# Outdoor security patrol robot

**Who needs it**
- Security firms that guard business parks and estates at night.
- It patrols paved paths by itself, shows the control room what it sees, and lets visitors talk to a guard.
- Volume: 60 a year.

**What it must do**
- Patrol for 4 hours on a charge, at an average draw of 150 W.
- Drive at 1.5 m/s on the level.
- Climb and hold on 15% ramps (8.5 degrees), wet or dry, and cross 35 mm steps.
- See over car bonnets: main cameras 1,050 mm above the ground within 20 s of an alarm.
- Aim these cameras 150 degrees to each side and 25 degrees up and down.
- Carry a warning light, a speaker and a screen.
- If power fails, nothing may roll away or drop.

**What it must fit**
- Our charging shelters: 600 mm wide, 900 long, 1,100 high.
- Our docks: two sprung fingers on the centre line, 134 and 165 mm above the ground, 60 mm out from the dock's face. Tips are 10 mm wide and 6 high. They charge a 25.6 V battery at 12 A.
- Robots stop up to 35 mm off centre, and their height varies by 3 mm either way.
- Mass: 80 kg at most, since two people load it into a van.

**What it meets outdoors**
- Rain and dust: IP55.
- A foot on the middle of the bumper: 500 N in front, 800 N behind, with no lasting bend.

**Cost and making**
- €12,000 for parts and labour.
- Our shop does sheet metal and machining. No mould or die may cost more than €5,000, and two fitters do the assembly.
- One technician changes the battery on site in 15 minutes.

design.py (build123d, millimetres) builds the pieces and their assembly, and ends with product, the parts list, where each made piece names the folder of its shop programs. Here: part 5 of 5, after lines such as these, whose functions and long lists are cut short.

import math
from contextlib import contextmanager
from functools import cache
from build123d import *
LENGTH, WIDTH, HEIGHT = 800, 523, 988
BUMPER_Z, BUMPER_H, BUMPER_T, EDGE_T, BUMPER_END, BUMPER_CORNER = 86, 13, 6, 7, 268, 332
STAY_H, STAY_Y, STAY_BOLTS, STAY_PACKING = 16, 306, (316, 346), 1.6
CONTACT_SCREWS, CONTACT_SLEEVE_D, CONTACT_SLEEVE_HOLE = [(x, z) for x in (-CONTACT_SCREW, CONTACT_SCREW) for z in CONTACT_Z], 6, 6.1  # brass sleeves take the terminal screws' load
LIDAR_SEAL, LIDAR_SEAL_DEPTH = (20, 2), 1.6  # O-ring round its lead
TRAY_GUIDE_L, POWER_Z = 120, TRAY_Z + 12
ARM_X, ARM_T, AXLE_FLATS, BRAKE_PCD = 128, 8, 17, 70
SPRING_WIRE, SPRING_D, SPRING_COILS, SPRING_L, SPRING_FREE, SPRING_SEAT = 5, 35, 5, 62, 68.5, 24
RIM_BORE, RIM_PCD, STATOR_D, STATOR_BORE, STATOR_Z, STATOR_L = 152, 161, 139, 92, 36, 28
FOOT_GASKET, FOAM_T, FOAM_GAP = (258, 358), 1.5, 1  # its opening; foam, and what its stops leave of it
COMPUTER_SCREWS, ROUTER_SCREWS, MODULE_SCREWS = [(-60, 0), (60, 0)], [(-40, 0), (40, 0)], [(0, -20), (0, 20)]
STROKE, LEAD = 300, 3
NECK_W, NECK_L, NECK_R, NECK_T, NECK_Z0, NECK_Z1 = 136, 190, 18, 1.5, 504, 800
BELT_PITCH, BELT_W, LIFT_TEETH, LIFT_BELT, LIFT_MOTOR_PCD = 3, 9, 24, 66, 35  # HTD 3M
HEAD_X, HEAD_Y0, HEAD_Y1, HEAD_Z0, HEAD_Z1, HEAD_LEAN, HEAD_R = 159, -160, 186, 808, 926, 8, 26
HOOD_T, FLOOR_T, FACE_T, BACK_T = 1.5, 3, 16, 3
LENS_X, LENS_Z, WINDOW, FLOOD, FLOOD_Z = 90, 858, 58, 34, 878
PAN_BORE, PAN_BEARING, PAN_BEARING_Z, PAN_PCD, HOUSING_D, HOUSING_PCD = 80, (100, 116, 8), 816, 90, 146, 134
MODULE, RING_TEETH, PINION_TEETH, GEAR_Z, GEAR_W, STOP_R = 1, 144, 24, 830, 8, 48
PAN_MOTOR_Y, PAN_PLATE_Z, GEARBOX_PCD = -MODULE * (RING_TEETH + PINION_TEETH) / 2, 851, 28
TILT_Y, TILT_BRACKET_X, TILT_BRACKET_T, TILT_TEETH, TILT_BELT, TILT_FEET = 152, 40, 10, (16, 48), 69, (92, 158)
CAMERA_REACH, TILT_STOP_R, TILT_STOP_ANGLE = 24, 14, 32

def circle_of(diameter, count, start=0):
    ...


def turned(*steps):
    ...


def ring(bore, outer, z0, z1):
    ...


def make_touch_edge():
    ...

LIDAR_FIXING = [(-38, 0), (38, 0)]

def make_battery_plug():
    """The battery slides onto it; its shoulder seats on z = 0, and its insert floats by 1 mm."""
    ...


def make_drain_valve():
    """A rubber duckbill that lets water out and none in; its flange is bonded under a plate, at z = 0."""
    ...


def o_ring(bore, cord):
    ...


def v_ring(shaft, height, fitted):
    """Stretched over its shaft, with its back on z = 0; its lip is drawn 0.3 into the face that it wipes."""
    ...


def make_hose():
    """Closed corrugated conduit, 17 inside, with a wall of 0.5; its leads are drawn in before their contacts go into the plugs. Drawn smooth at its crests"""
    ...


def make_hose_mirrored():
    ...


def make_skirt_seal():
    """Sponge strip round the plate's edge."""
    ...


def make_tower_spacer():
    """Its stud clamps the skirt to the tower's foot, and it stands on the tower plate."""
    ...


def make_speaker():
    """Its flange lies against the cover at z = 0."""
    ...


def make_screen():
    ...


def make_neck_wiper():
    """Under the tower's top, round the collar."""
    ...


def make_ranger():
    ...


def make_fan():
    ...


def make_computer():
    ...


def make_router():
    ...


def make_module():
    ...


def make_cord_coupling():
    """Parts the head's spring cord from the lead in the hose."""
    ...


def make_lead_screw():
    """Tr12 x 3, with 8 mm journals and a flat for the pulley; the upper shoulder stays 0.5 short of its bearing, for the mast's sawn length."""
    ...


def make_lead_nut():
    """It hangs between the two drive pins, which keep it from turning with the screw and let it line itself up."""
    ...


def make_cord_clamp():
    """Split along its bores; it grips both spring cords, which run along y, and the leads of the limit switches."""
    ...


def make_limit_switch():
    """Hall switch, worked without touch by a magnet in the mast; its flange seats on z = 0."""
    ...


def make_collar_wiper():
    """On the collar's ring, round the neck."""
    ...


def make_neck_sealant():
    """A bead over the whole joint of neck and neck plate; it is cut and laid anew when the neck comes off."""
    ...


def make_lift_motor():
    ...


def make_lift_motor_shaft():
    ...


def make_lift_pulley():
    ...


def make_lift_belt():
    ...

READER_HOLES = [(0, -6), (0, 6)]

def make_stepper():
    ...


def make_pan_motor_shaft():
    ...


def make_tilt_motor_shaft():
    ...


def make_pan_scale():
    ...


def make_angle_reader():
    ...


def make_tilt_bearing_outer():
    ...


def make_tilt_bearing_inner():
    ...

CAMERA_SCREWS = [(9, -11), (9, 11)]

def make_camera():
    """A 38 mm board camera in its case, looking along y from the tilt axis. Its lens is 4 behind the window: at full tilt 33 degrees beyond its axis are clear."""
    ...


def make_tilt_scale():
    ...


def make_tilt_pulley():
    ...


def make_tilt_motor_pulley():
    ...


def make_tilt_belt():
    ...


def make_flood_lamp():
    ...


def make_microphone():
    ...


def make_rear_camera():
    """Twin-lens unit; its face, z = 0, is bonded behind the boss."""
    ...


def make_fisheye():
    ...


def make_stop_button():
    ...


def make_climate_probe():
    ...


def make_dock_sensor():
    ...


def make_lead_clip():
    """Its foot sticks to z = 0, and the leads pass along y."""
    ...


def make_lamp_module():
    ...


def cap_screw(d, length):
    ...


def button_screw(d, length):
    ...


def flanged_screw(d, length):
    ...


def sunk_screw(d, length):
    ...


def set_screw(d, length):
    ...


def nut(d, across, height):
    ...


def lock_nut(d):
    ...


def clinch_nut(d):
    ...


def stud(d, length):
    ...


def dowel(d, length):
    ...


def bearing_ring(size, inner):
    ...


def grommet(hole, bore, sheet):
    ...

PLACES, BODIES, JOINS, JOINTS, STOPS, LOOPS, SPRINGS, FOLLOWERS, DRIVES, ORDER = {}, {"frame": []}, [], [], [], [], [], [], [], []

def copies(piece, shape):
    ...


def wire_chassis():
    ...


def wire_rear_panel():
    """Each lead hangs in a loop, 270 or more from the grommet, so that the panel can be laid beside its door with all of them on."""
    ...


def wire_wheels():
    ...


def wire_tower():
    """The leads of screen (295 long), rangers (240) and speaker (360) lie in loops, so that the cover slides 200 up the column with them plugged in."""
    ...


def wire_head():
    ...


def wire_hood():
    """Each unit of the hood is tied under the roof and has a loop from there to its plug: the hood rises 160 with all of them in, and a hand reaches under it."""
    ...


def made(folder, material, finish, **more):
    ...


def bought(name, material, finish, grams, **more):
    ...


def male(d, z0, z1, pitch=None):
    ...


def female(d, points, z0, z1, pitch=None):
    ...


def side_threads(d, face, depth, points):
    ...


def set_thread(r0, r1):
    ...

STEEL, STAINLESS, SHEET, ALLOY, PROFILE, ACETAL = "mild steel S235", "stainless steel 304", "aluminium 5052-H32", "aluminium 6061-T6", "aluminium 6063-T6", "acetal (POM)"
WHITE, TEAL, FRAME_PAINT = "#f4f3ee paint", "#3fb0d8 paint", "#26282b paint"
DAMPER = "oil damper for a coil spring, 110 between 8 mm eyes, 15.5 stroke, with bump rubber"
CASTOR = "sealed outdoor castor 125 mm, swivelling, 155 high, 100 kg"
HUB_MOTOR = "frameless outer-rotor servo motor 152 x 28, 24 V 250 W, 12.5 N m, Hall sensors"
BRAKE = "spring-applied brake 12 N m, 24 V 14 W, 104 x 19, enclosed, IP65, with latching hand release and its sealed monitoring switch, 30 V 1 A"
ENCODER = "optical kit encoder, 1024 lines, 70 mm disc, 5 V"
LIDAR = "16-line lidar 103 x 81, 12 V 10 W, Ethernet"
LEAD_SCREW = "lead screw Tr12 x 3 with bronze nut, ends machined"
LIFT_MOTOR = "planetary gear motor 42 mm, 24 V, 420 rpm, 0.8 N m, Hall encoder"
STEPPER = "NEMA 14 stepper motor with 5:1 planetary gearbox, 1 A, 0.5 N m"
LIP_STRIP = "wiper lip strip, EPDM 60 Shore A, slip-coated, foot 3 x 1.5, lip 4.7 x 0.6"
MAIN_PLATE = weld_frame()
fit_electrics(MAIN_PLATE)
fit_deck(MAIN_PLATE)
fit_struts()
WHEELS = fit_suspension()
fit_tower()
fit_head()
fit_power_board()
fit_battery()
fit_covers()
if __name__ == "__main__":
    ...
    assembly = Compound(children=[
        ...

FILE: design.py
        *copies("Battery plug", make_battery_plug()),  # Battery plug
        *copies("Drain valve", make_drain_valve()),  # Drain valve
        *copies("Lamp module", make_lamp_module()),  # Lamp module
        *copies("Contact sleeve", ring(4.3, CONTACT_SLEEVE_D, -5, 0)),  # Contact sleeve
        *copies("Dock sensor", make_dock_sensor()),  # Dock sensor
        *copies("Charge socket", make_dock_sensor()),  # Charge socket
        *copies("Panel nut M12", nut(12, 14, 2)),  # Panel nut M12
        *copies("Touch edge", make_touch_edge()),  # Touch edge
        *copies("Lead screw", make_lead_screw()),  # Lead screw
        *copies("Lead nut", make_lead_nut()),  # Lead nut
        *copies("Lift motor", make_lift_motor()),  # Lift motor
        *copies("Lift motor shaft", make_lift_motor_shaft()),  # Lift motor shaft
        *copies("Lift pulley", make_lift_pulley()),  # Lift pulley
        *copies("Lift belt", make_lift_belt()),  # Lift belt
        *copies("Cord clamp", make_cord_clamp()),  # Cord clamp
        *copies("Limit switch", make_limit_switch()),  # Limit switch
        *copies("Computer", make_computer()),  # Computer
        *copies("Router", make_router()),  # Router
        *copies("Lift driver", make_module()),  # Lift driver
        *copies("Amplifier", make_module()),  # Amplifier
        *copies("Cord coupling", make_cord_coupling()),  # Cord coupling
        *copies("Skirt seal", make_skirt_seal()),  # Skirt seal
        *copies("Neck wiper", make_neck_wiper()),  # Neck wiper
        *copies("Collar wiper", make_collar_wiper()),  # Collar wiper
        *copies("Neck sealant", make_neck_sealant()),  # Neck sealant
        *copies("Tower spacer", make_tower_spacer()),  # Tower spacer
        *copies("Fan", make_fan()),  # Fan
        *copies("Hose mirrored", make_hose_mirrored()),  # Hose mirrored
        *copies("Hose", make_hose()),  # Hose
        *copies("Ranger", make_ranger()),  # Ranger
        *copies("Screen", make_screen()),  # Screen
        *copies("Cover spacer", ring(3.2, 7, 0, 1)),  # Cover spacer
        *copies("Speaker", make_speaker()),  # Speaker
        *copies("Bearing K10008 inner", bearing_ring(PAN_BEARING, True)),  # Bearing K10008 inner
        *copies("Bearing K10008 outer", bearing_ring(PAN_BEARING, False)),  # Bearing K10008 outer
        *copies("Neck seal", v_ring(PAN_BEARING[0] + 5, 6.5, HEAD_Z0 - NECK_Z1)),  # Neck seal
        *copies("Hood spacer", ring(4.3, 8, 0, FOAM_GAP)),  # Hood spacer
        *copies("Network switch", make_module()),  # Network switch
        *copies("Tilt pulley", make_tilt_pulley()),  # Tilt pulley
        *copies("Tilt scale", make_tilt_scale()),  # Tilt scale
        *copies("Bearing F688 inner", make_tilt_bearing_inner()),  # Bearing F688 inner
        *copies("Bearing F688 outer", make_tilt_bearing_outer()),  # Bearing F688 outer
        *copies("Angle reader", make_angle_reader()),  # Angle reader
        *copies("Stepper", make_stepper()),  # Stepper
        *copies("Tilt motor shaft", make_tilt_motor_shaft()),  # Tilt motor shaft
        *copies("Tilt motor pulley", make_tilt_motor_pulley()),  # Tilt motor pulley
        *copies("Tilt belt", make_tilt_belt()),  # Tilt belt
        *copies("Camera", make_camera()),  # Camera
        *copies("Stop pin", turned((0, 0), (5.2, 0), (6, 1), (6, 25), (5.2, 26), (0, 26))),  # Stop pin
        *copies("Tilt stop pin", dowel(4, 28)),  # Tilt stop pin
        *copies("Housing pin", dowel(4, 12)),  # Housing pin
        *copies("Flanged screw M4x10", flanged_screw(4, 10)),  # Flanged screw M4x10
        *copies("Pan scale", make_pan_scale()),  # Pan scale
        *copies("Pan motor shaft", make_pan_motor_shaft()),  # Pan motor shaft
        *copies("Small grommet", grommet(8, 4.5, HOOD_T)),  # Small grommet
        *copies("Lead clip", make_lead_clip()),  # Lead clip
        *copies("Fisheye", make_fisheye()),  # Fisheye
        *copies("Panel nut M30", nut(30, 34, 3)),  # Panel nut M30
        *copies("Flood lamp", make_flood_lamp()),  # Flood lamp
        *copies("Microphone", make_microphone()),  # Microphone
        *copies("Rear camera", make_rear_camera()),  # Rear camera
        *copies("Stop button", make_stop_button()),  # Stop button
        *copies("Climate probe", make_climate_probe()),  # Climate probe
        *copies("Axle nut", lock_nut(16)),  # Axle nut
        *copies("Bearing 6005 inner", bearing_ring((25, 47, 12), True)),  # Bearing 6005 inner
        *copies("Bearing 6005 outer", bearing_ring((25, 47, 12), False)),  # Bearing 6005 outer
        *copies("Bearing 608 inner", bearing_ring((8, 22, 7), True)),  # Bearing 608 inner
        *copies("Bearing 608 outer", bearing_ring((8, 22, 7), False)),  # Bearing 608 outer
        *copies("Bearing 6202 inner", bearing_ring((15, 35, 11), True)),  # Bearing 6202 inner
        *copies("Bearing 6202 outer", bearing_ring((15, 35, 11), False)),  # Bearing 6202 outer
        *copies("Button screw M3x10", button_screw(3, 10)),  # Button screw M3x10
        *copies("Button screw M3x16", button_screw(3, 16)),  # Button screw M3x16
        *copies("Button screw M3x6", button_screw(3, 6)),  # Button screw M3x6

        *copies("Button screw M3x8", button_screw(3, 8)),  # Button screw M3x8
        *copies("Button screw M4x10", button_screw(4, 10)),  # Button screw M4x10
        *copies("Button screw M4x12", button_screw(4, 12)),  # Button screw M4x12
        *copies("Button screw M4x16", button_screw(4, 16)),  # Button screw M4x16
        *copies("Button screw M4x20", button_screw(4, 20)),  # Button screw M4x20
        *copies("Button screw M4x6", button_screw(4, 6)),  # Button screw M4x6
        *copies("Button screw M4x8", button_screw(4, 8)),  # Button screw M4x8
        *copies("Button screw M5x10", button_screw(5, 10)),  # Button screw M5x10
        *copies("Button screw M5x20", button_screw(5, 20)),  # Button screw M5x20
        *copies("Button screw M6x20", button_screw(6, 20)),  # Button screw M6x20
        *copies("Cap screw M10x130", cap_screw(10, 130)),  # Cap screw M10x130
        *copies("Cap screw M3x12", cap_screw(3, 12)),  # Cap screw M3x12
        *copies("Cap screw M4x30", cap_screw(4, 30)),  # Cap screw M4x30
        *copies("Cap screw M4x45", cap_screw(4, 45)),  # Cap screw M4x45
        *copies("Cap screw M5x16", cap_screw(5, 16)),  # Cap screw M5x16
        *copies("Cap screw M5x8", cap_screw(5, 8)),  # Cap screw M5x8
        *copies("Cap screw M6x12", cap_screw(6, 12)),  # Cap screw M6x12
        *copies("Cap screw M6x45", cap_screw(6, 45)),  # Cap screw M6x45
        *copies("Cap screw M8x14", cap_screw(8, 14)),  # Cap screw M8x14
        *copies("Cap screw M8x16", cap_screw(8, 16)),  # Cap screw M8x16
        *copies("Cap screw M8x40", cap_screw(8, 40)),  # Cap screw M8x40
        *copies("Cap screw M8x50", cap_screw(8, 50)),  # Cap screw M8x50
        *copies("Clinch nut M3", clinch_nut(3)),  # Clinch nut M3
        *copies("Clinch nut M4", clinch_nut(4)),  # Clinch nut M4
        *copies("Clinch nut M5", clinch_nut(5)),  # Clinch nut M5
        *copies("Hub seal", o_ring(RIM_BORE, 1)),  # Hub seal
        *copies("Lidar seal", o_ring(*LIDAR_SEAL)),  # Lidar seal
        *copies("Insert M3x6", ring(3, 4, -6, 0)),  # Insert M3x6
        *copies("Insert M4x8", ring(4, 5, -8, 0)),  # Insert M4x8
        *copies("Lock nut M10", lock_nut(10)),  # Lock nut M10
        *copies("Lock nut M3", lock_nut(3)),  # Lock nut M3
        *copies("Lock nut M4", lock_nut(4)),  # Lock nut M4
        *copies("Lock nut M5", lock_nut(5)),  # Lock nut M5
        *copies("Lock nut M6", lock_nut(6)),  # Lock nut M6
        *copies("Lock nut M8", lock_nut(8)),  # Lock nut M8
        *copies("Magnet", turned((0, 0), (6, 0), (6, 2), (0, 2))),  # Magnet
        *copies("Nut M5", nut(5, 8, 4.7)),  # Nut M5
        *copies("Set screw M3x4", set_screw(3, 4)),  # Set screw M3x4
        *copies("Set screw M3x6", set_screw(3, 6)),  # Set screw M3x6
        *copies("Set screw M4x5", set_screw(4, 5)),  # Set screw M4x5
        *copies("Set screw M4x8", set_screw(4, 8)),  # Set screw M4x8
        *copies("Standoff M3x12", ring(3, 4.2, 0, 12)),  # Standoff M3x12
        *copies("Stud M3x10", stud(3, 10)),  # Stud M3x10
        *copies("Stud M3x18", stud(3, 18)),  # Stud M3x18
        *copies("Stud M3x6", stud(3, 6)),  # Stud M3x6
        *copies("Stud M3x8", stud(3, 8)),  # Stud M3x8
        *copies("Stud M4x12", stud(4, 12)),  # Stud M4x12
        *copies("Stud M4x16", stud(4, 16)),  # Stud M4x16
        *copies("Stud M5x12", stud(5, 12)),  # Stud M5x12
        *copies("Stud M5x16", stud(5, 16)),  # Stud M5x16
        *copies("Stud M6x12", stud(6, 12)),  # Stud M6x12
        *copies("Stud M6x16", stud(6, 16)),  # Stud M6x16
        *copies("Sunk screw M3x12", sunk_screw(3, 12)),  # Sunk screw M3x12
        *copies("Sunk screw M3x16", sunk_screw(3, 16)),  # Sunk screw M3x16
        *copies("Sunk screw M4x10", sunk_screw(4, 10)),  # Sunk screw M4x10
        *copies("Sunk screw M4x14", sunk_screw(4, 14)),  # Sunk screw M4x14
        *copies("Sunk screw M5x16", sunk_screw(5, 16)),  # Sunk screw M5x16
        *copies("Sunk screw M5x20", sunk_screw(5, 20)),  # Sunk screw M5x20
        *copies("Washer M16", ring(17, 30, 0, 3)),  # Washer M16
        *copies("Washer M4", ring(4.3, 9, 0, 0.8)),  # Washer M4
        *copies("Washer M6", ring(6.4, 12, 0, STAY_PACKING)),  # Washer M6
        *copies("White screw M4x6", button_screw(4, 6)),  # White screw M4x6
    ])

    product = {
        "name": "Outdoor security patrol robot",
        "yearly": 60,
        "pieces": {
            "Main plate": made("main_plate", STEEL, FRAME_PAINT),
            "Side wall": made("side_wall", STEEL, FRAME_PAINT),
            "End wall": made("end_wall", STEEL, FRAME_PAINT),
            "Damper lug": made("damper_lug", STEEL, FRAME_PAINT),
            "Damper rib": made("damper_rib", STEEL, FRAME_PAINT),
            "Cheek": made("cheek", STEEL, FRAME_PAINT),
            "Shell lug": made("shell_lug", SHEET, WHITE),
            "Lidar bridge": made("lidar_bridge", SHEET, "aluminium"),
            "Deck gasket": made("deck_gasket", "foam", "black rubber"),
            "Deck": made("deck", "ABS", WHITE),
            "Lidar base": made("lidar_base", ALLOY, "black anodised aluminium"),
            "Lidar gasket": made("lidar_gasket", "rubber EPDM", "black rubber"),
            "Pillar": made("pillar", ALLOY, "aluminium"),
            "Foot seal": made("foot_seal", "rubber EPDM", "light grey rubber"),
            "Strut foot": made("strut_foot", STAINLESS, "polished stainless steel"),
            "Strut post": made("strut_post", STAINLESS, "polished stainless steel"),
            "Strut leg": made("strut_leg", STAINLESS, "polished stainless steel"),
            "Strut head": made("strut_head", STAINLESS, "polished stainless steel"),
            "Strut trim": made("strut_trim", "PA12", TEAL),
            "Strut inlay": made("strut_inlay", "acrylic", "white plastic"),
            "Strut cap": made("strut_cap", ALLOY, TEAL),
            "Spring": made("spring", "spring steel", "#c0281e paint"),
            "Spring collar": made("spring_collar", ALLOY, "black anodised aluminium", threads=female(22, [(0, 0)], SPRING_SEAT - 7, SPRING_SEAT + 3, 1.5)),
            "Castor arm": made("castor_arm", STEEL, FRAME_PAINT),
            "Damper lever": made("damper_lever", STEEL, FRAME_PAINT),
            "Pivot tube": made("pivot_tube", STEEL, FRAME_PAINT),
            "Pivot sleeve": made("pivot_sleeve", "stainless steel 303", "stainless steel"),
            "Drive arm": made("drive_arm", STEEL, FRAME_PAINT),
            "Axle": made("axle", "steel C45", "zinc steel"),
            "Stator carrier": made("stator_carrier", ALLOY, "aluminium"),
            "Hub cover": made("hub_cover", ALLOY, "#4a4c50 anodised aluminium"),
            "Hub shell": made("hub_shell", ALLOY, "#4a4c50 anodised aluminium"),
            "Electronics plate": made("electronics_plate", SHEET, "aluminium"),
            "Tray gasket": made("tray_gasket", "foam", "black rubber"),
            "Power board": made("power_board", "FR4", "green"),
            "Belly pan": made("belly_pan", SHEET, FRAME_PAINT),
            "Battery rail": made("battery_rail", STEEL, FRAME_PAINT),
            "Battery frame": made("battery_frame", STEEL, FRAME_PAINT),
            "Battery strap": made("battery_strap", SHEET, "aluminium"),
            "Battery pad": made("battery_pad", "foam", "black rubber"),
            "Side shell": made("side_shell", SHEET, WHITE),
            "Corner lamp": made("corner_lamp", "acrylic", "#b9b6bd plastic"),
            "Corner lamp mirrored": made("corner_lamp_mirrored", "acrylic", "#b9b6bd plastic"),
            "Side strip": made("side_strip", "rubber EPDM", "black rubber"),
            "Front panel": made("front_panel", SHEET, WHITE),
            "Rear panel": made("rear_panel", SHEET, WHITE),
            "Contact block": made("contact_block", ACETAL, "black plastic"),
            "Charge contact": made("charge_contact", "brass C360", "nickel"),
            "Bumper bar": made("bumper_bar", "structural steel S355", "black paint"),
            "Bumper stay": made("bumper_stay", "structural steel S355", "black paint"),
            "Bumper gusset": made("bumper_gusset", "structural steel S355", "black paint"),
            "Bumper hanger": made("bumper_hanger", ALLOY, "aluminium"),
            "Bumper block": made("bumper_block", "PA12", "black plastic"),
            "Bumper block mirrored": made("bumper_block_mirrored", "PA12", "black plastic"),
            "Tower plate": made("tower_plate", SHEET, WHITE),
            "Lift spacer": made("lift_spacer", ALLOY, "aluminium"),
            "Lift foot": made("lift_foot", ALLOY, "aluminium"),
            "Mast": made("mast", PROFILE, "anodised aluminium"),
            "Lift tube": made("lift_tube", PROFILE, "aluminium"),
            "Neck plate": made("neck_plate", ALLOY, "aluminium"),
            "Cable drum": made("cable_drum", PROFILE, "aluminium"),
            "Slide pad": made("slide_pad", ACETAL, "white plastic"),
            "Pad shim": made("pad_shim", STAINLESS, "stainless steel"),
            "Drive pin": made("drive_pin", "stainless steel 303", "stainless steel"),
            "Mast cap": made("mast_cap", ALLOY, "aluminium"),
            "Belt hatch": made("belt_hatch", SHEET, WHITE),
            "Fan louvre": made("fan_louvre", "PA12", "white plastic"),
            "Filter mat": made("filter_mat", "foam", "black rubber"),
            "Skirt": made("skirt", "ABS", WHITE),
            "Tower shell": made("tower_shell", "ABS", WHITE),
            "Cover frame": made("cover_frame", SHEET, "aluminium"),
            "Tower foot": made("tower_foot", "PA12", WHITE),
            "Foot gasket": made("foot_gasket", "foam", "light grey rubber"),
            "Screen bezel": made("screen_bezel", "ABS", "black paint"),
            "Cover gasket": made("cover_gasket", "foam", "black rubber"),
            "Speaker gasket": made("speaker_gasket", "rubber EPDM", "black rubber"),
            "Service cover": made("service_cover", SHEET, WHITE),
            "Neck": made("neck", SHEET, WHITE),
            "Collar": made("collar", SHEET, WHITE),
            "Collar ring": made("collar_ring", "PA12", "white plastic"),
            "Head floor": made("head_floor", SHEET, WHITE),
            "Head gasket": made("head_gasket", "foam", "black rubber"),
            "Pan housing": made("pan_housing", ALLOY, "aluminium"),
            "Pan clamp": made("pan_clamp", STAINLESS, "stainless steel"),
            "Pan hub": made("pan_hub", ALLOY, "aluminium"),
            "Pan post": made("pan_post", ALLOY, "aluminium"),
            "Tilt shaft": made("tilt_shaft", "stainless steel 303", "stainless steel"),
            "Tilt bracket": made("tilt_bracket", ALLOY, "aluminium"),
            "Camera flange": made("camera_flange", ALLOY, "aluminium"),
            "Head board": made("head_board", "FR4", "green"),
            "Ring gear": made("ring_gear", ALLOY, "dark grey anodised aluminium"),
            "Pan motor plate": made("pan_motor_plate", STAINLESS, "stainless steel"),
            "Pan pinion": made("pan_pinion", "steel C45", "blackened steel"),
            "Cable spool": made("cable_spool", "PA12", "white plastic"),
            "Cable cage": made("cable_cage", "PA12", "white plastic"),
            "Hood": made("hood", SHEET, WHITE),
            "Bar gasket": made("bar_gasket", "rubber EPDM", "black rubber"),
            "Bar base": made("bar_base", "PA12", WHITE),
            "Lamp board": made("lamp_board", "FR4", "green"),
            "Blue lens": made("bar_lens", "PC", "#1450d8 plastic"),
            "Red lens": made("bar_lens", "PC", "#e0203c plastic"),
            "Head face": made("head_face", "PA12", WHITE),
            "Window": made("window", "acrylic", "#0c0c10 plastic"),
            "Head back": made("head_back", "PA12", WHITE),
            "Battery cable seal": bought("sealing grommet 20, IP67, pierced for two cores and a bus lead", "rubber EPDM", "black rubber", 2),
            "Rear cable seal": bought("sealing grommet 20, IP67, pierced for nine leads", "rubber EPDM", "black rubber", 2),
            "Front cable seal": bought("sealing grommet 20, IP67, pierced for three leads", "rubber EPDM", "black rubber", 2),
            "Cable gland": bought("cable gland M16 x 1.5, IP68, with a sealing insert pierced for its leads", "PA6", "black plastic", 9, threads=male(16, 0, -9, 1.5)),
            "Panel nut M16": bought("panel nut M16 x 1.5", "brass", "nickel", 2.7, threads=female(16, [(0, 0)], 0, 2.8, 1.5)),
            "Servo driver": bought("dual servo driver 24 V, 2 x 15 A, 30 A peak, CAN, 24 V enable input, brake chopper 30 V 20 A, potted, IP67 with sealed plugs", "aluminium", "black anodised aluminium", 480),
            "Braking resistor": bought("aluminium-housed braking resistor 2 ohm, 100 W, 500 W for 10 s, 165 x 40 x 20, IP65", "aluminium", "aluminium", 240),
            "Converter": bought("DC/DC converter 24 V to 12 V, 15 A, potted, IP68", "aluminium", "aluminium", 280),
            "Grommet": bought("rubber grommet 20 x 15, for 2.5 mm sheet", "rubber", "black rubber", 1.5),
            "Deck post": bought("hexagon standoff M6 x 40", "aluminium", "aluminium", 6.3, threads=female(6, [(0, 0)], 0, 40)),
            "Hose gland": bought("conduit gland M25 x 1.5 for 21 mm hose, one piece, with hose seal and face seal, IP66", "PA6", "black plastic", 16, threads=male(25, 0, -12, 1.5)),
            "Panel nut M25": bought("panel nut M25 x 1.5", "brass", "nickel", 9.8, threads=female(25, [(0, 0)], 0, 4, 1.5)),
            "Main switch": bought("latching push button 19 mm, low profile, IP67, 3 A", "stainless steel", "grey steel", 22, threads=male(19, 0, -15, 1)),
            "Panel nut M19": bought("panel nut M19 x 1", "brass", "nickel", 3.5, threads=female(19, [(0, 0)], 0, 3, 1)),
            "Knob washer": bought("sealing washer 18 x 6 x 1, EPDM", "rubber EPDM", "black rubber", 0.3),
            "Deck knob": bought("flat knurled thumb screw M6 x 16", "steel and PA6", "black plastic", 9, threads=male(6, 0, -16)),
            "Lidar": bought(LIDAR, "aluminium and optics", "#101c3c plastic", 560, threads=female(5, LIDAR_FIXING, 0, 9)),
            "Lidar cap": bought(LIDAR, "aluminium", "aluminium", 290),
            "Lidar washer": bought("sealing washer 10 x 5 x 1, EPDM", "rubber EPDM", "black rubber", 0.1),
            "Damper body": bought(DAMPER, "steel", "blackened steel", 95, threads=male(22, 14, 34, 1.5)),
            "Damper rod": bought(DAMPER, "steel", "chrome", 85),
            "Damper screw": bought("shoulder screw 8 x 20, M6, ISO 7379, 12.9", "alloy steel 12.9", "blackened steel", 15, threads=male(6, 0, -11)),
            "Pivot bush": bought("flanged composite bush 16 x 18 x 12, flange 24", "steel with PTFE lining", "tin-plated steel", 6.3),
            "Castor plate": bought(CASTOR, "zinc steel", "zinc steel", 304),
            "Castor fork": bought(CASTOR, "zinc steel", "zinc steel", 430),
            "Castor wheel": bought(CASTOR, "rubber", "black rubber", 376),
            "Brake": bought(BRAKE, "steel", "zinc steel", 820, threads=female(5, circle_of(BRAKE_PCD, 3), 0, 10)),
            "Brake disc": bought(BRAKE, "friction lining on steel", "#6b5a48 plastic", 70),
            "Brake lever": bought(BRAKE, "stainless steel", "stainless steel", 35),
            "Release switch": bought(BRAKE, "PBT", "black plastic", 2),
            "Brake seal": bought("V-ring seal V-60A, nbr", "rubber", "black rubber", 5),
            "Key": bought("parallel key 5 x 5 x 10, DIN 6885 A", "steel C45", "steel", 1.8),
            "Stator": bought(HUB_MOTOR, "electrical steel", "dark grey steel", 1250),
            "Winding": bought(HUB_MOTOR, "copper", "copper", 480),
            "Encoder reader": bought(ENCODER, "plastic", "black plastic", 6),
            "Shaft seal": bought("rotary shaft seal 25 x 40 x 7, type A, nbr", "rubber", "black rubber", 11),
            "Code disc": bought(ENCODER, "stainless steel", "stainless steel", 14),
            "Magnet ring": bought(HUB_MOTOR, "steel and neodymium", "nickel", 600),
            "Tyre": bought("solid rubber tyre 200 x 54 for a 170 rim", "rubber", "black rubber", 480),
            "Axle potting": bought("polyurethane potting resin, 0.3 ml", "resin", "black plastic", 0.3),
            "Board standoff": bought("blind clinch standoff M3 x 12, steel", "zinc steel", "zinc steel", 1.11, threads=female(3, [(0, 0)], 12, 7)),
            "Tray spacer": bought("spacer washer 8 x 4.3 x 2", "stainless steel", "stainless steel", 0.6),
            "Tray guide": bought("hexagon standoff M4 x 120, 7 across flats", "stainless steel", "stainless steel", 38, threads=female(4, [(0, 0)], 0, 12) + female(4, [(0, 0)], TRAY_GUIDE_L, TRAY_GUIDE_L - 12)),
            "Large washer M4": bought("large washer M4, 12 x 1, ISO 7093", "stainless steel", "stainless steel", 0.8),
            "Battery": bought("LiFePO4 battery 25.6 V 30 Ah, 60 A, IP65, with protection board, thermistors, coulomb counter on CAN, and blind-mate socket", "lithium cells in a steel case", "#1f3f7a paint", 7600),
            "Battery plug": bought("blind-mate panel plug M25 x 1.5, 2 poles of 60 A and 3 signal poles, IP67", "PA6", "black plastic", 40, threads=male(25, 0, -18, 1.5)),
            "Drain valve": bought("duckbill drain valve for a 7 mm hole", "rubber EPDM", "black rubber", 0.3),
            "Lamp module": bought("sealed LED marker module 12 V 1 W", "plastic", "white plastic", 8),
            "Contact sleeve": bought("spacer sleeve 6 x 4.3 x 5", "brass", "nickel", 0.6),
            "Dock sensor": bought("infrared docking receiver M12, 3.3 V", "plastic", "light grey plastic", 6, threads=male(12, 0, -16, 1)),
            "Charge socket": bought("capped charging socket M12, 2 poles, 12 A", "brass", "light grey plastic", 12, threads=male(12, 0, -16, 1)),
            "Panel nut M12": bought("panel nut M12 x 1", "brass", "nickel", 1.0, threads=female(12, [(0, 0)], 0, 2, 1)),
            "Touch edge": bought("safety touch edge 7 x 11, EPDM, with 8k2 end resistor", "rubber EPDM", "black rubber", 45),
            "Lead screw": bought(LEAD_SCREW, "steel C45", "steel", 280),
            "Lead nut": bought(LEAD_SCREW, "bronze", "bronze", 120),
            "Lift motor": bought(LIFT_MOTOR, "steel", "zinc steel", 650, threads=female(4, circle_of(LIFT_MOTOR_PCD, 4, 45), 0, -8)),
            "Lift motor shaft": bought(LIFT_MOTOR, "steel C45", "steel", 15),
            "Lift pulley": bought("timing pulley HTD 3M, 24 teeth, 9 mm belt, bore 8", "aluminium 6061", "aluminium", 15, threads=set_thread(4, 9)),
            "Lift belt": bought("timing belt HTD 3M, 9 wide, endless, 198 long", "rubber", "black rubber", 4, flexible=True),
            "Cord clamp": bought("split cable clamp 48 x 12 x 12, for four leads", "PA6", "black plastic", 7),
            "Limit switch": bought("Hall limit switch, 8 mm flanged barrel, 3.3 V", "brass", "nickel", 6),
            "Computer": bought("fanless navigation computer 12 V 35 W, with attitude sensor", "aluminium", "black anodised aluminium", 1000, threads=female(4, COMPUTER_SCREWS, 0, 9)),
            "Router": bought("4G and Wi-Fi router with 5-port Ethernet switch, 12 V 6 W", "steel", "dark grey paint", 260, threads=female(4, ROUTER_SCREWS, 0, 9)),
            "Lift driver": bought("brushed motor driver 24 V 8 A, CAN, encoder and limit inputs", "aluminium", "black anodised aluminium", 90, threads=female(4, MODULE_SCREWS, 0, 9)),
            "Amplifier": bought("audio amplifier 12 V 10 W", "aluminium", "aluminium", 90, threads=female(4, MODULE_SCREWS, 0, 9)),
            "Cord coupling": bought("10-pole plug coupling with mounting feet, 30 V 5 A", "PA6", "black plastic", 22, threads=female(4, MODULE_SCREWS, 0, 9)),
            "Skirt seal": bought("self-adhesive closed-cell sponge strip 5 x 3, 1560 long", "foam", "black rubber", 3),
            "Neck wiper": bought(LIP_STRIP + ", 693 long", "rubber EPDM", "light grey rubber", 6),
            "Collar wiper": bought(LIP_STRIP + ", 652 long", "rubber EPDM", "light grey rubber", 6),
            "Neck sealant": bought("polyurethane sealant, 7 ml", "resin", "white plastic", 8),
            "Tower spacer": bought("male-female hexagon standoff M4 x 55 + 10, 7 across flats", "brass", "nickel", 20, threads=female(4, [(0, 0)], 0, 10) + male(4, 55, 65)),
            "Fan": bought("axial fan 60 x 60 x 15, 12 V 1.6 W, IP55", "PBT", "black plastic", 35),
            "Hose mirrored": bought("flexible corrugated polyamide conduit 21 x 17, unslit, IP66, 330 long", "PA6", "black plastic", 18, flexible=True),
            "Hose": bought("flexible corrugated polyamide conduit 21 x 17, unslit, IP66, 330 long", "PA6", "black plastic", 18, flexible=True),
            "Ranger": bought("ultrasonic ranger 14 mm, 5 V, sealed", "plastic", "black plastic", 7),
            "Screen": bought("8 inch touch display, 174 x 136 module behind 198 x 148 cover glass, 12 V 6 W", "glass", "#0a0c12 glass", 420),
            "Cover spacer": bought("spacer washer 7 x 3.2 x 1", "stainless steel", "stainless steel", 0.2),
            "Speaker": bought("weatherproof voice speaker, 66 mm square, 8 ohm, 5 W", "steel and ferrite", "black steel", 120),
            "Bearing K10008 inner": bought("thin section bearing 100 x 116 x 8, four-point, 9.4 kN", "bearing steel", "ground steel", 56),
            "Bearing K10008 outer": bought("thin section bearing 100 x 116 x 8, four-point, 9.4 kN", "bearing steel", "ground steel", 60),
            "Neck seal": bought("V-ring seal V-110L, nbr, 8 wide as fitted", "rubber", "black rubber", 12),
            "Hood spacer": bought("spacer washer 8 x 4.3 x 1", "stainless steel", "stainless steel", 0.3),
            "Network switch": bought("6-port Ethernet switch 12 V 2 W, with camera supply", "aluminium", "#24489a paint", 90, threads=female(4, MODULE_SCREWS, 0, 9)),
            "Tilt pulley": bought("timing pulley HTD 3M, 48 teeth, 9 mm belt, bore 10", "aluminium 6061", "aluminium", 55, threads=set_thread(5, 13)),
            "Tilt scale": bought("magnetic encoder ring 24, absolute", "ferrite on steel", "dark grey steel", 11),
            "Bearing F688 inner": bought("flanged ball bearing F688-2RS, 8 x 16 x 5", "bearing steel", "ground steel", 2),
            "Bearing F688 outer": bought("flanged ball bearing F688-2RS, 8 x 16 x 5", "bearing steel", "ground steel", 2),
            "Angle reader": bought("magnetic encoder reader, absolute 14 bit, 3.3 V", "plastic", "black plastic", 3, threads=female(3, READER_HOLES, 0, -7)),
            "Stepper": bought(STEPPER, "steel", "black steel", 330, threads=female(3, circle_of(GEARBOX_PCD, 4, 45), 0, -8)),
            "Tilt motor shaft": bought(STEPPER, "steel C45", "steel", 15),
            "Tilt motor pulley": bought("timing pulley HTD 3M, 16 teeth, 9 mm belt, bore 8", "aluminium 6061", "aluminium", 9, threads=set_thread(4, 9)),
            "Tilt belt": bought("timing belt HTD 3M, 9 wide, endless, 207 long", "rubber", "black rubber", 4, flexible=True),
            "Camera": bought("network camera 38 mm board in a case, M12 lens, 12 V 2 W", "aluminium", "black anodised aluminium", 110, threads=side_threads(3, 21, 6, CAMERA_SCREWS)),
            "Stop pin": bought("hardened dowel pin 6 x 26, m6, ISO 8734", "bearing steel", "ground steel", 5.8),
            "Tilt stop pin": bought("hardened dowel pin 4 x 28, m6, ISO 8734", "bearing steel", "ground steel", 2.7),
            "Housing pin": bought("hardened dowel pin 4 x 12, m6, ISO 8734", "bearing steel", "ground steel", 1.2),
            "Flanged screw M4x10": bought("flanged button screw M4 x 10, ISO 7380-2", "stainless steel", "stainless steel", 1.6, threads=male(4, 0, -10)),
            "Pan scale": bought("magnetic encoder ring 117, absolute", "ferrite on steel", "dark grey steel", 16),
            "Pan motor shaft": bought(STEPPER, "steel C45", "steel", 12),
            "Small grommet": bought("rubber grommet 8 x 4.5, for 1.5 mm sheet", "rubber", "black rubber", 0.3),
            "Lead clip": bought("self-adhesive cable tie mount 19 x 19, with its tie", "PA6", "white plastic", 1.2),
            "Fisheye": bought("flush fisheye network camera M30, 12 V 2 W", "aluminium and glass", "#16121c glass", 60, threads=male(30, 0, -30, 1.5)),
            "Panel nut M30": bought("panel nut M30 x 1.5", "brass", "nickel", 7.5, threads=female(30, [(0, 0)], 0, 3, 1.5)),
            "Flood lamp": bought("LED fill light 34 x 34, 12 V 3 W", "aluminium", "#d5d3c4 plastic", 20),
            "Microphone": bought("waterproof electret microphone 9.7 x 4.5, IP67", "aluminium", "aluminium", 1),
            "Rear camera": bought("twin-lens network camera, 12 V 3 W", "aluminium and glass", "#101010 glass", 110),
            "Stop button": bought("emergency stop button 12 mm, latching, 2 NC, 24 V 3 A", "plastic", "#b0201c plastic", 12, threads=male(12, 0, -26, 1)),
            "Climate probe": bought("temperature and humidity probe M12, sintered cap, 3.3 V", "stainless steel", "#55595a steel", 20, threads=male(12, 0, -24, 1)),
            "Axle nut": {"bought": "ISO10511 M16x1.5"},
            "Bearing 6005 inner": {"bought": "BEARING 6005"},
            "Bearing 6005 outer": {"bought": "BEARING 6005"},
            "Bearing 608 inner": {"bought": "BEARING 608"},
            "Bearing 608 outer": {"bought": "BEARING 608"},
            "Bearing 6202 inner": {"bought": "BEARING 6202"},
            "Bearing 6202 outer": {"bought": "BEARING 6202"},
            "Button screw M3x10": {"bought": "ISO7380 M3x10", "finish": "stainless steel"},
            "Button screw M3x16": {"bought": "ISO7380 M3x16", "finish": "stainless steel"},
            "Button screw M3x6": {"bought": "ISO7380 M3x6", "finish": "stainless steel"},
            "Button screw M3x8": {"bought": "ISO7380 M3x8", "finish": "stainless steel"},
            "Button screw M4x10": {"bought": "ISO7380 M4x10", "finish": "stainless steel"},
            "Button screw M4x12": {"bought": "ISO7380 M4x12", "finish": "stainless steel"},
            "Button screw M4x16": {"bought": "ISO7380 M4x16", "finish": "stainless steel"},
            "Button screw M4x20": {"bought": "ISO7380 M4x20", "finish": "stainless steel"},
            "Button screw M4x6": {"bought": "ISO7380 M4x6", "finish": "stainless steel"},
            "Button screw M4x8": {"bought": "ISO7380 M4x8", "finish": "stainless steel"},
            "Button screw M5x10": {"bought": "ISO7380 M5x10", "finish": "stainless steel"},
            "Button screw M5x20": {"bought": "ISO7380 M5x20", "finish": "stainless steel"},
            "Button screw M6x20": {"bought": "ISO7380 M6x20", "finish": "stainless steel"},
            "Cap screw M10x130": {"bought": "ISO4762 M10x130"},
            "Cap screw M3x12": {"bought": "ISO4762 M3x12"},
            "Cap screw M4x30": {"bought": "ISO4762 M4x30"},
            "Cap screw M4x45": {"bought": "ISO4762 M4x45"},
            "Cap screw M5x16": {"bought": "ISO4762 M5x16"},
            "Cap screw M5x8": {"bought": "ISO4762 M5x8"},
            "Cap screw M6x12": {"bought": "ISO4762 M6x12"},
            "Cap screw M6x45": {"bought": "ISO4762 M6x45"},
            "Cap screw M8x14": {"bought": "ISO4762 M8x14"},
            "Cap screw M8x16": {"bought": "ISO4762 M8x16"},
            "Cap screw M8x40": {"bought": "ISO4762 M8x40"},
            "Cap screw M8x50": {"bought": "ISO4762 M8x50"},
            "Clinch nut M3": {"bought": "CLINCH M3"},
            "Clinch nut M4": {"bought": "CLINCH M4"},
            "Clinch nut M5": {"bought": "CLINCH M5"},
            "Hub seal": {"bought": "ORING 152x1"},
            "Lidar seal": {"bought": "ORING 20x2"},
            "Insert M3x6": {"bought": "INSERT M3x6"},
            "Insert M4x8": {"bought": "INSERT M4x8"},
            "Lock nut M10": {"bought": "ISO7040 M10"},
            "Lock nut M3": {"bought": "ISO10511 M3"},
            "Lock nut M4": {"bought": "ISO10511 M4"},
            "Lock nut M5": {"bought": "ISO7040 M5"},
            "Lock nut M6": {"bought": "ISO7040 M6"},
            "Lock nut M8": {"bought": "ISO7040 M8"},
            "Magnet": {"bought": "MAGNET 6x2"},
            "Nut M5": {"bought": "ISO4032 M5"},
            "Set screw M3x4": {"bought": "ISO4026 M3x4"},
            "Set screw M3x6": {"bought": "ISO4026 M3x6"},
            "Set screw M4x5": {"bought": "ISO4026 M4x5"},
            "Set screw M4x8": {"bought": "ISO4026 M4x8"},
            "Standoff M3x12": {"bought": "STANDOFF M3x12"},
            "Stud M3x10": {"bought": "STUD M3x10", "finish": "white paint"},
            "Stud M3x18": {"bought": "STUD M3x18", "finish": "white paint"},
            "Stud M3x6": {"bought": "STUD M3x6"},
            "Stud M3x8": {"bought": "STUD M3x8"},
            "Stud M4x12": {"bought": "STUD M4x12"},
            "Stud M4x16": {"bought": "STUD M4x16"},
            "Stud M5x12": {"bought": "STUD M5x12"},
            "Stud M5x16": {"bought": "STUD M5x16"},
            "Stud M6x12": {"bought": "STUD M6x12"},
            "Stud M6x16": {"bought": "STUD M6x16"},
            "Sunk screw M3x12": {"bought": "ISO10642 M3x12", "finish": "stainless steel"},
            "Sunk screw M3x16": {"bought": "ISO10642 M3x16", "finish": "stainless steel"},
            "Sunk screw M4x10": {"bought": "ISO10642 M4x10", "finish": "stainless steel"},
            "Sunk screw M4x14": {"bought": "ISO10642 M4x14", "finish": "stainless steel"},
            "Sunk screw M5x16": {"bought": "ISO10642 M5x16", "finish": "stainless steel"},
            "Sunk screw M5x20": {"bought": "ISO10642 M5x20", "finish": "stainless steel"},
            "Washer M16": {"bought": "ISO7089 M16"},
            "Washer M4": {"bought": "ISO7089 M4"},
            "Washer M6": {"bought": "ISO7089 M6"},
            "White screw M4x6": {"bought": "ISO7380 M4x6", "finish": "white paint"},
        },
        "bodies": BODIES,
        "joins": JOINS,
        "joints": JOINTS,
        "stops": STOPS,
        "loops": LOOPS,
        "springs": SPRINGS,
        "followers": FOLLOWERS,
        "couples": [
            {"follows": "lead screw", "drive": "lift", "ratio": -360 / LEAD, "between": ["Lead screw-1", "Lead nut-1"], "unit": True},
            {"follows": "lift motor", "drive": "lead screw", "between": ["Lift pulley-2", "Lift pulley-1"], "belt": "Lift belt-1"},
            {"follows": "pinion", "drive": "pan", "ratio": RING_TEETH / PINION_TEETH, "between": ["Pan pinion-1", "Ring gear-1"]},
            {"follows": "tilt motor", "drive": "tilt", "between": ["Tilt motor pulley-1", "Tilt pulley-1"], "belt": "Tilt belt-1"},
        ],
        "drives": [
            *DRIVES,
            {"joint": "lift", "by": ["Lift motor-1", "Lift motor shaft-1"], "rated": 450, "peak": 900, "speed": 20},  # 0.8 N m on a 3 mm lead at 30%; the screw locks itself, and the driver limits the way down to 100 N
            {"joint": "pan", "by": ["Stepper-2", "Pan motor shaft-1"], "rated": 2, "peak": 2.7, "speed": 60},  # 5:1 x 6:1
            {"joint": "tilt", "by": ["Stepper-1", "Tilt motor shaft-1"], "rated": 1, "peak": 1.4, "speed": 30},  # 5:1 x 3:1
        ],
        "tools": [{"on": "Camera-1", "at": [LENS_X, TILT_Y + CAMERA_REACH, LENS_Z], "payload_kg": 0}],
        "rolls": {"along": [0, 1, 0], "wheels": WHEELS},
        # 25.6 V, 60 A: battery, over its blind-mate plug and two 6 mm2 cores to the power board and its 40 A fuse. The main switch closes the main relay, which feeds all the rest.
        #   The pack counts its charge, and reports it with its current, cell voltages and temperatures on the CAN bus, over the plug's three signal poles.
        # Charging, 12 A: the dock contacts and the socket each reach the battery through an ideal diode and a 15 A fuse, ahead of the main relay; so a flat or switched-off
        #   robot charges, and neither contacts nor socket are ever live from inside or from each other.
        # Stop: each of the button's two contacts is a channel of its own, one on the plus and one on the minus side of its coils, and opens one drive relay and one brake relay.
        #   Both are fed through the switches of the two brake levers in series: with a brake released by hand, the drives get no power.
        #   The controller reads both loops and the rails behind the relays, and tests them at each start. A pressed touch edge opens the first channel through a comparator.
        #   To back off, at 0.1 m/s and only away from it, the controller mutes that one edge; a timer on the board ends the mute after 3 s, or as soon as the edge is free.
        # 25.6 V behind the two drive relays, precharged through 22 ohm: servo driver (2 x 15 A, 30 A peak) for the hub motors, their Hall sensors and encoders; lift driver (8 A)
        #   for the lift motor and its encoder. When the pack refuses charge, the driver's chopper holds the rail at 30 V with the 2 ohm resistor: 450 W against 400 W of braking.
        # 25.6 V behind the two brake relays, apart from the drives' rail, which the rolling motors hold up: both brakes (0.6 A each, switched) and the servo driver's enable input.
        # 12 V, 15 A, from the converter: computer (4.5 A; it feeds the screen, both fans, the rangers and the lidar), router and amplifier (1.5 A), corner lamps (0.4 A).
        # 25.6 V, 2 A, over a 3 A fuse: head board, on the spring cord of 10 x 0.25 mm2 with CAN and both stop loops; two cores each way lose 0.65 V. It has two stepper drivers (1 A)
        #   for pan and tilt, which the first loop enables, and inputs for both angle readers, both limit switches and the climate probe. One converter of 12 V, 2 A on it feeds the
        #   network switch and so the five cameras, another the switched outputs for the light bar and the flood lamp. The microphone is wired to the right camera.
        # 3.3 V, 0.5 A, on each board: controller, CAN and sensors. Each controller runs from an 8 MHz resonator, and each board ends the bus with 120 ohm.
        "cables": wire_chassis() + wire_rear_panel() + wire_wheels() + wire_tower() + wire_head() + wire_hood(),
        # Every screw in metal that has no lock nut is set with medium thread locker.
        "order": ORDER,
        "show": [
            {"move": {"roll": 700}, "seconds": 2},
            {"move": {"lift": STROKE}, "seconds": 1.5},
            {"light": True, "seconds": 0.5},
            {"move": {"pan": 120, "tilt": -25}, "seconds": 1.2},
            {"move": {"pan": -120, "tilt": 25}, "seconds": 1.8},
            {"move": {"pan": 0, "tilt": 0, "lift": 0}, "seconds": 1.5},
        ],
        "spec": {"size": [WIDTH, LENGTH, HEIGHT], "grams": 70000, "volts": 25.6, "watts": 150, "ip": 55, "run_hours": 4,
                 "loads": [{"on": f"Bumper bar-{k}", "newtons": foot, "way": [0, 0, -1], "at": [0, end * (LENGTH / 2 - EDGE_T - BUMPER_T / 2), BUMPER_Z + BUMPER_H]} for k, end, foot in ((1, 1, 500), (2, -1, 800))]},  # a foot on each; more tips the robot in front
    }
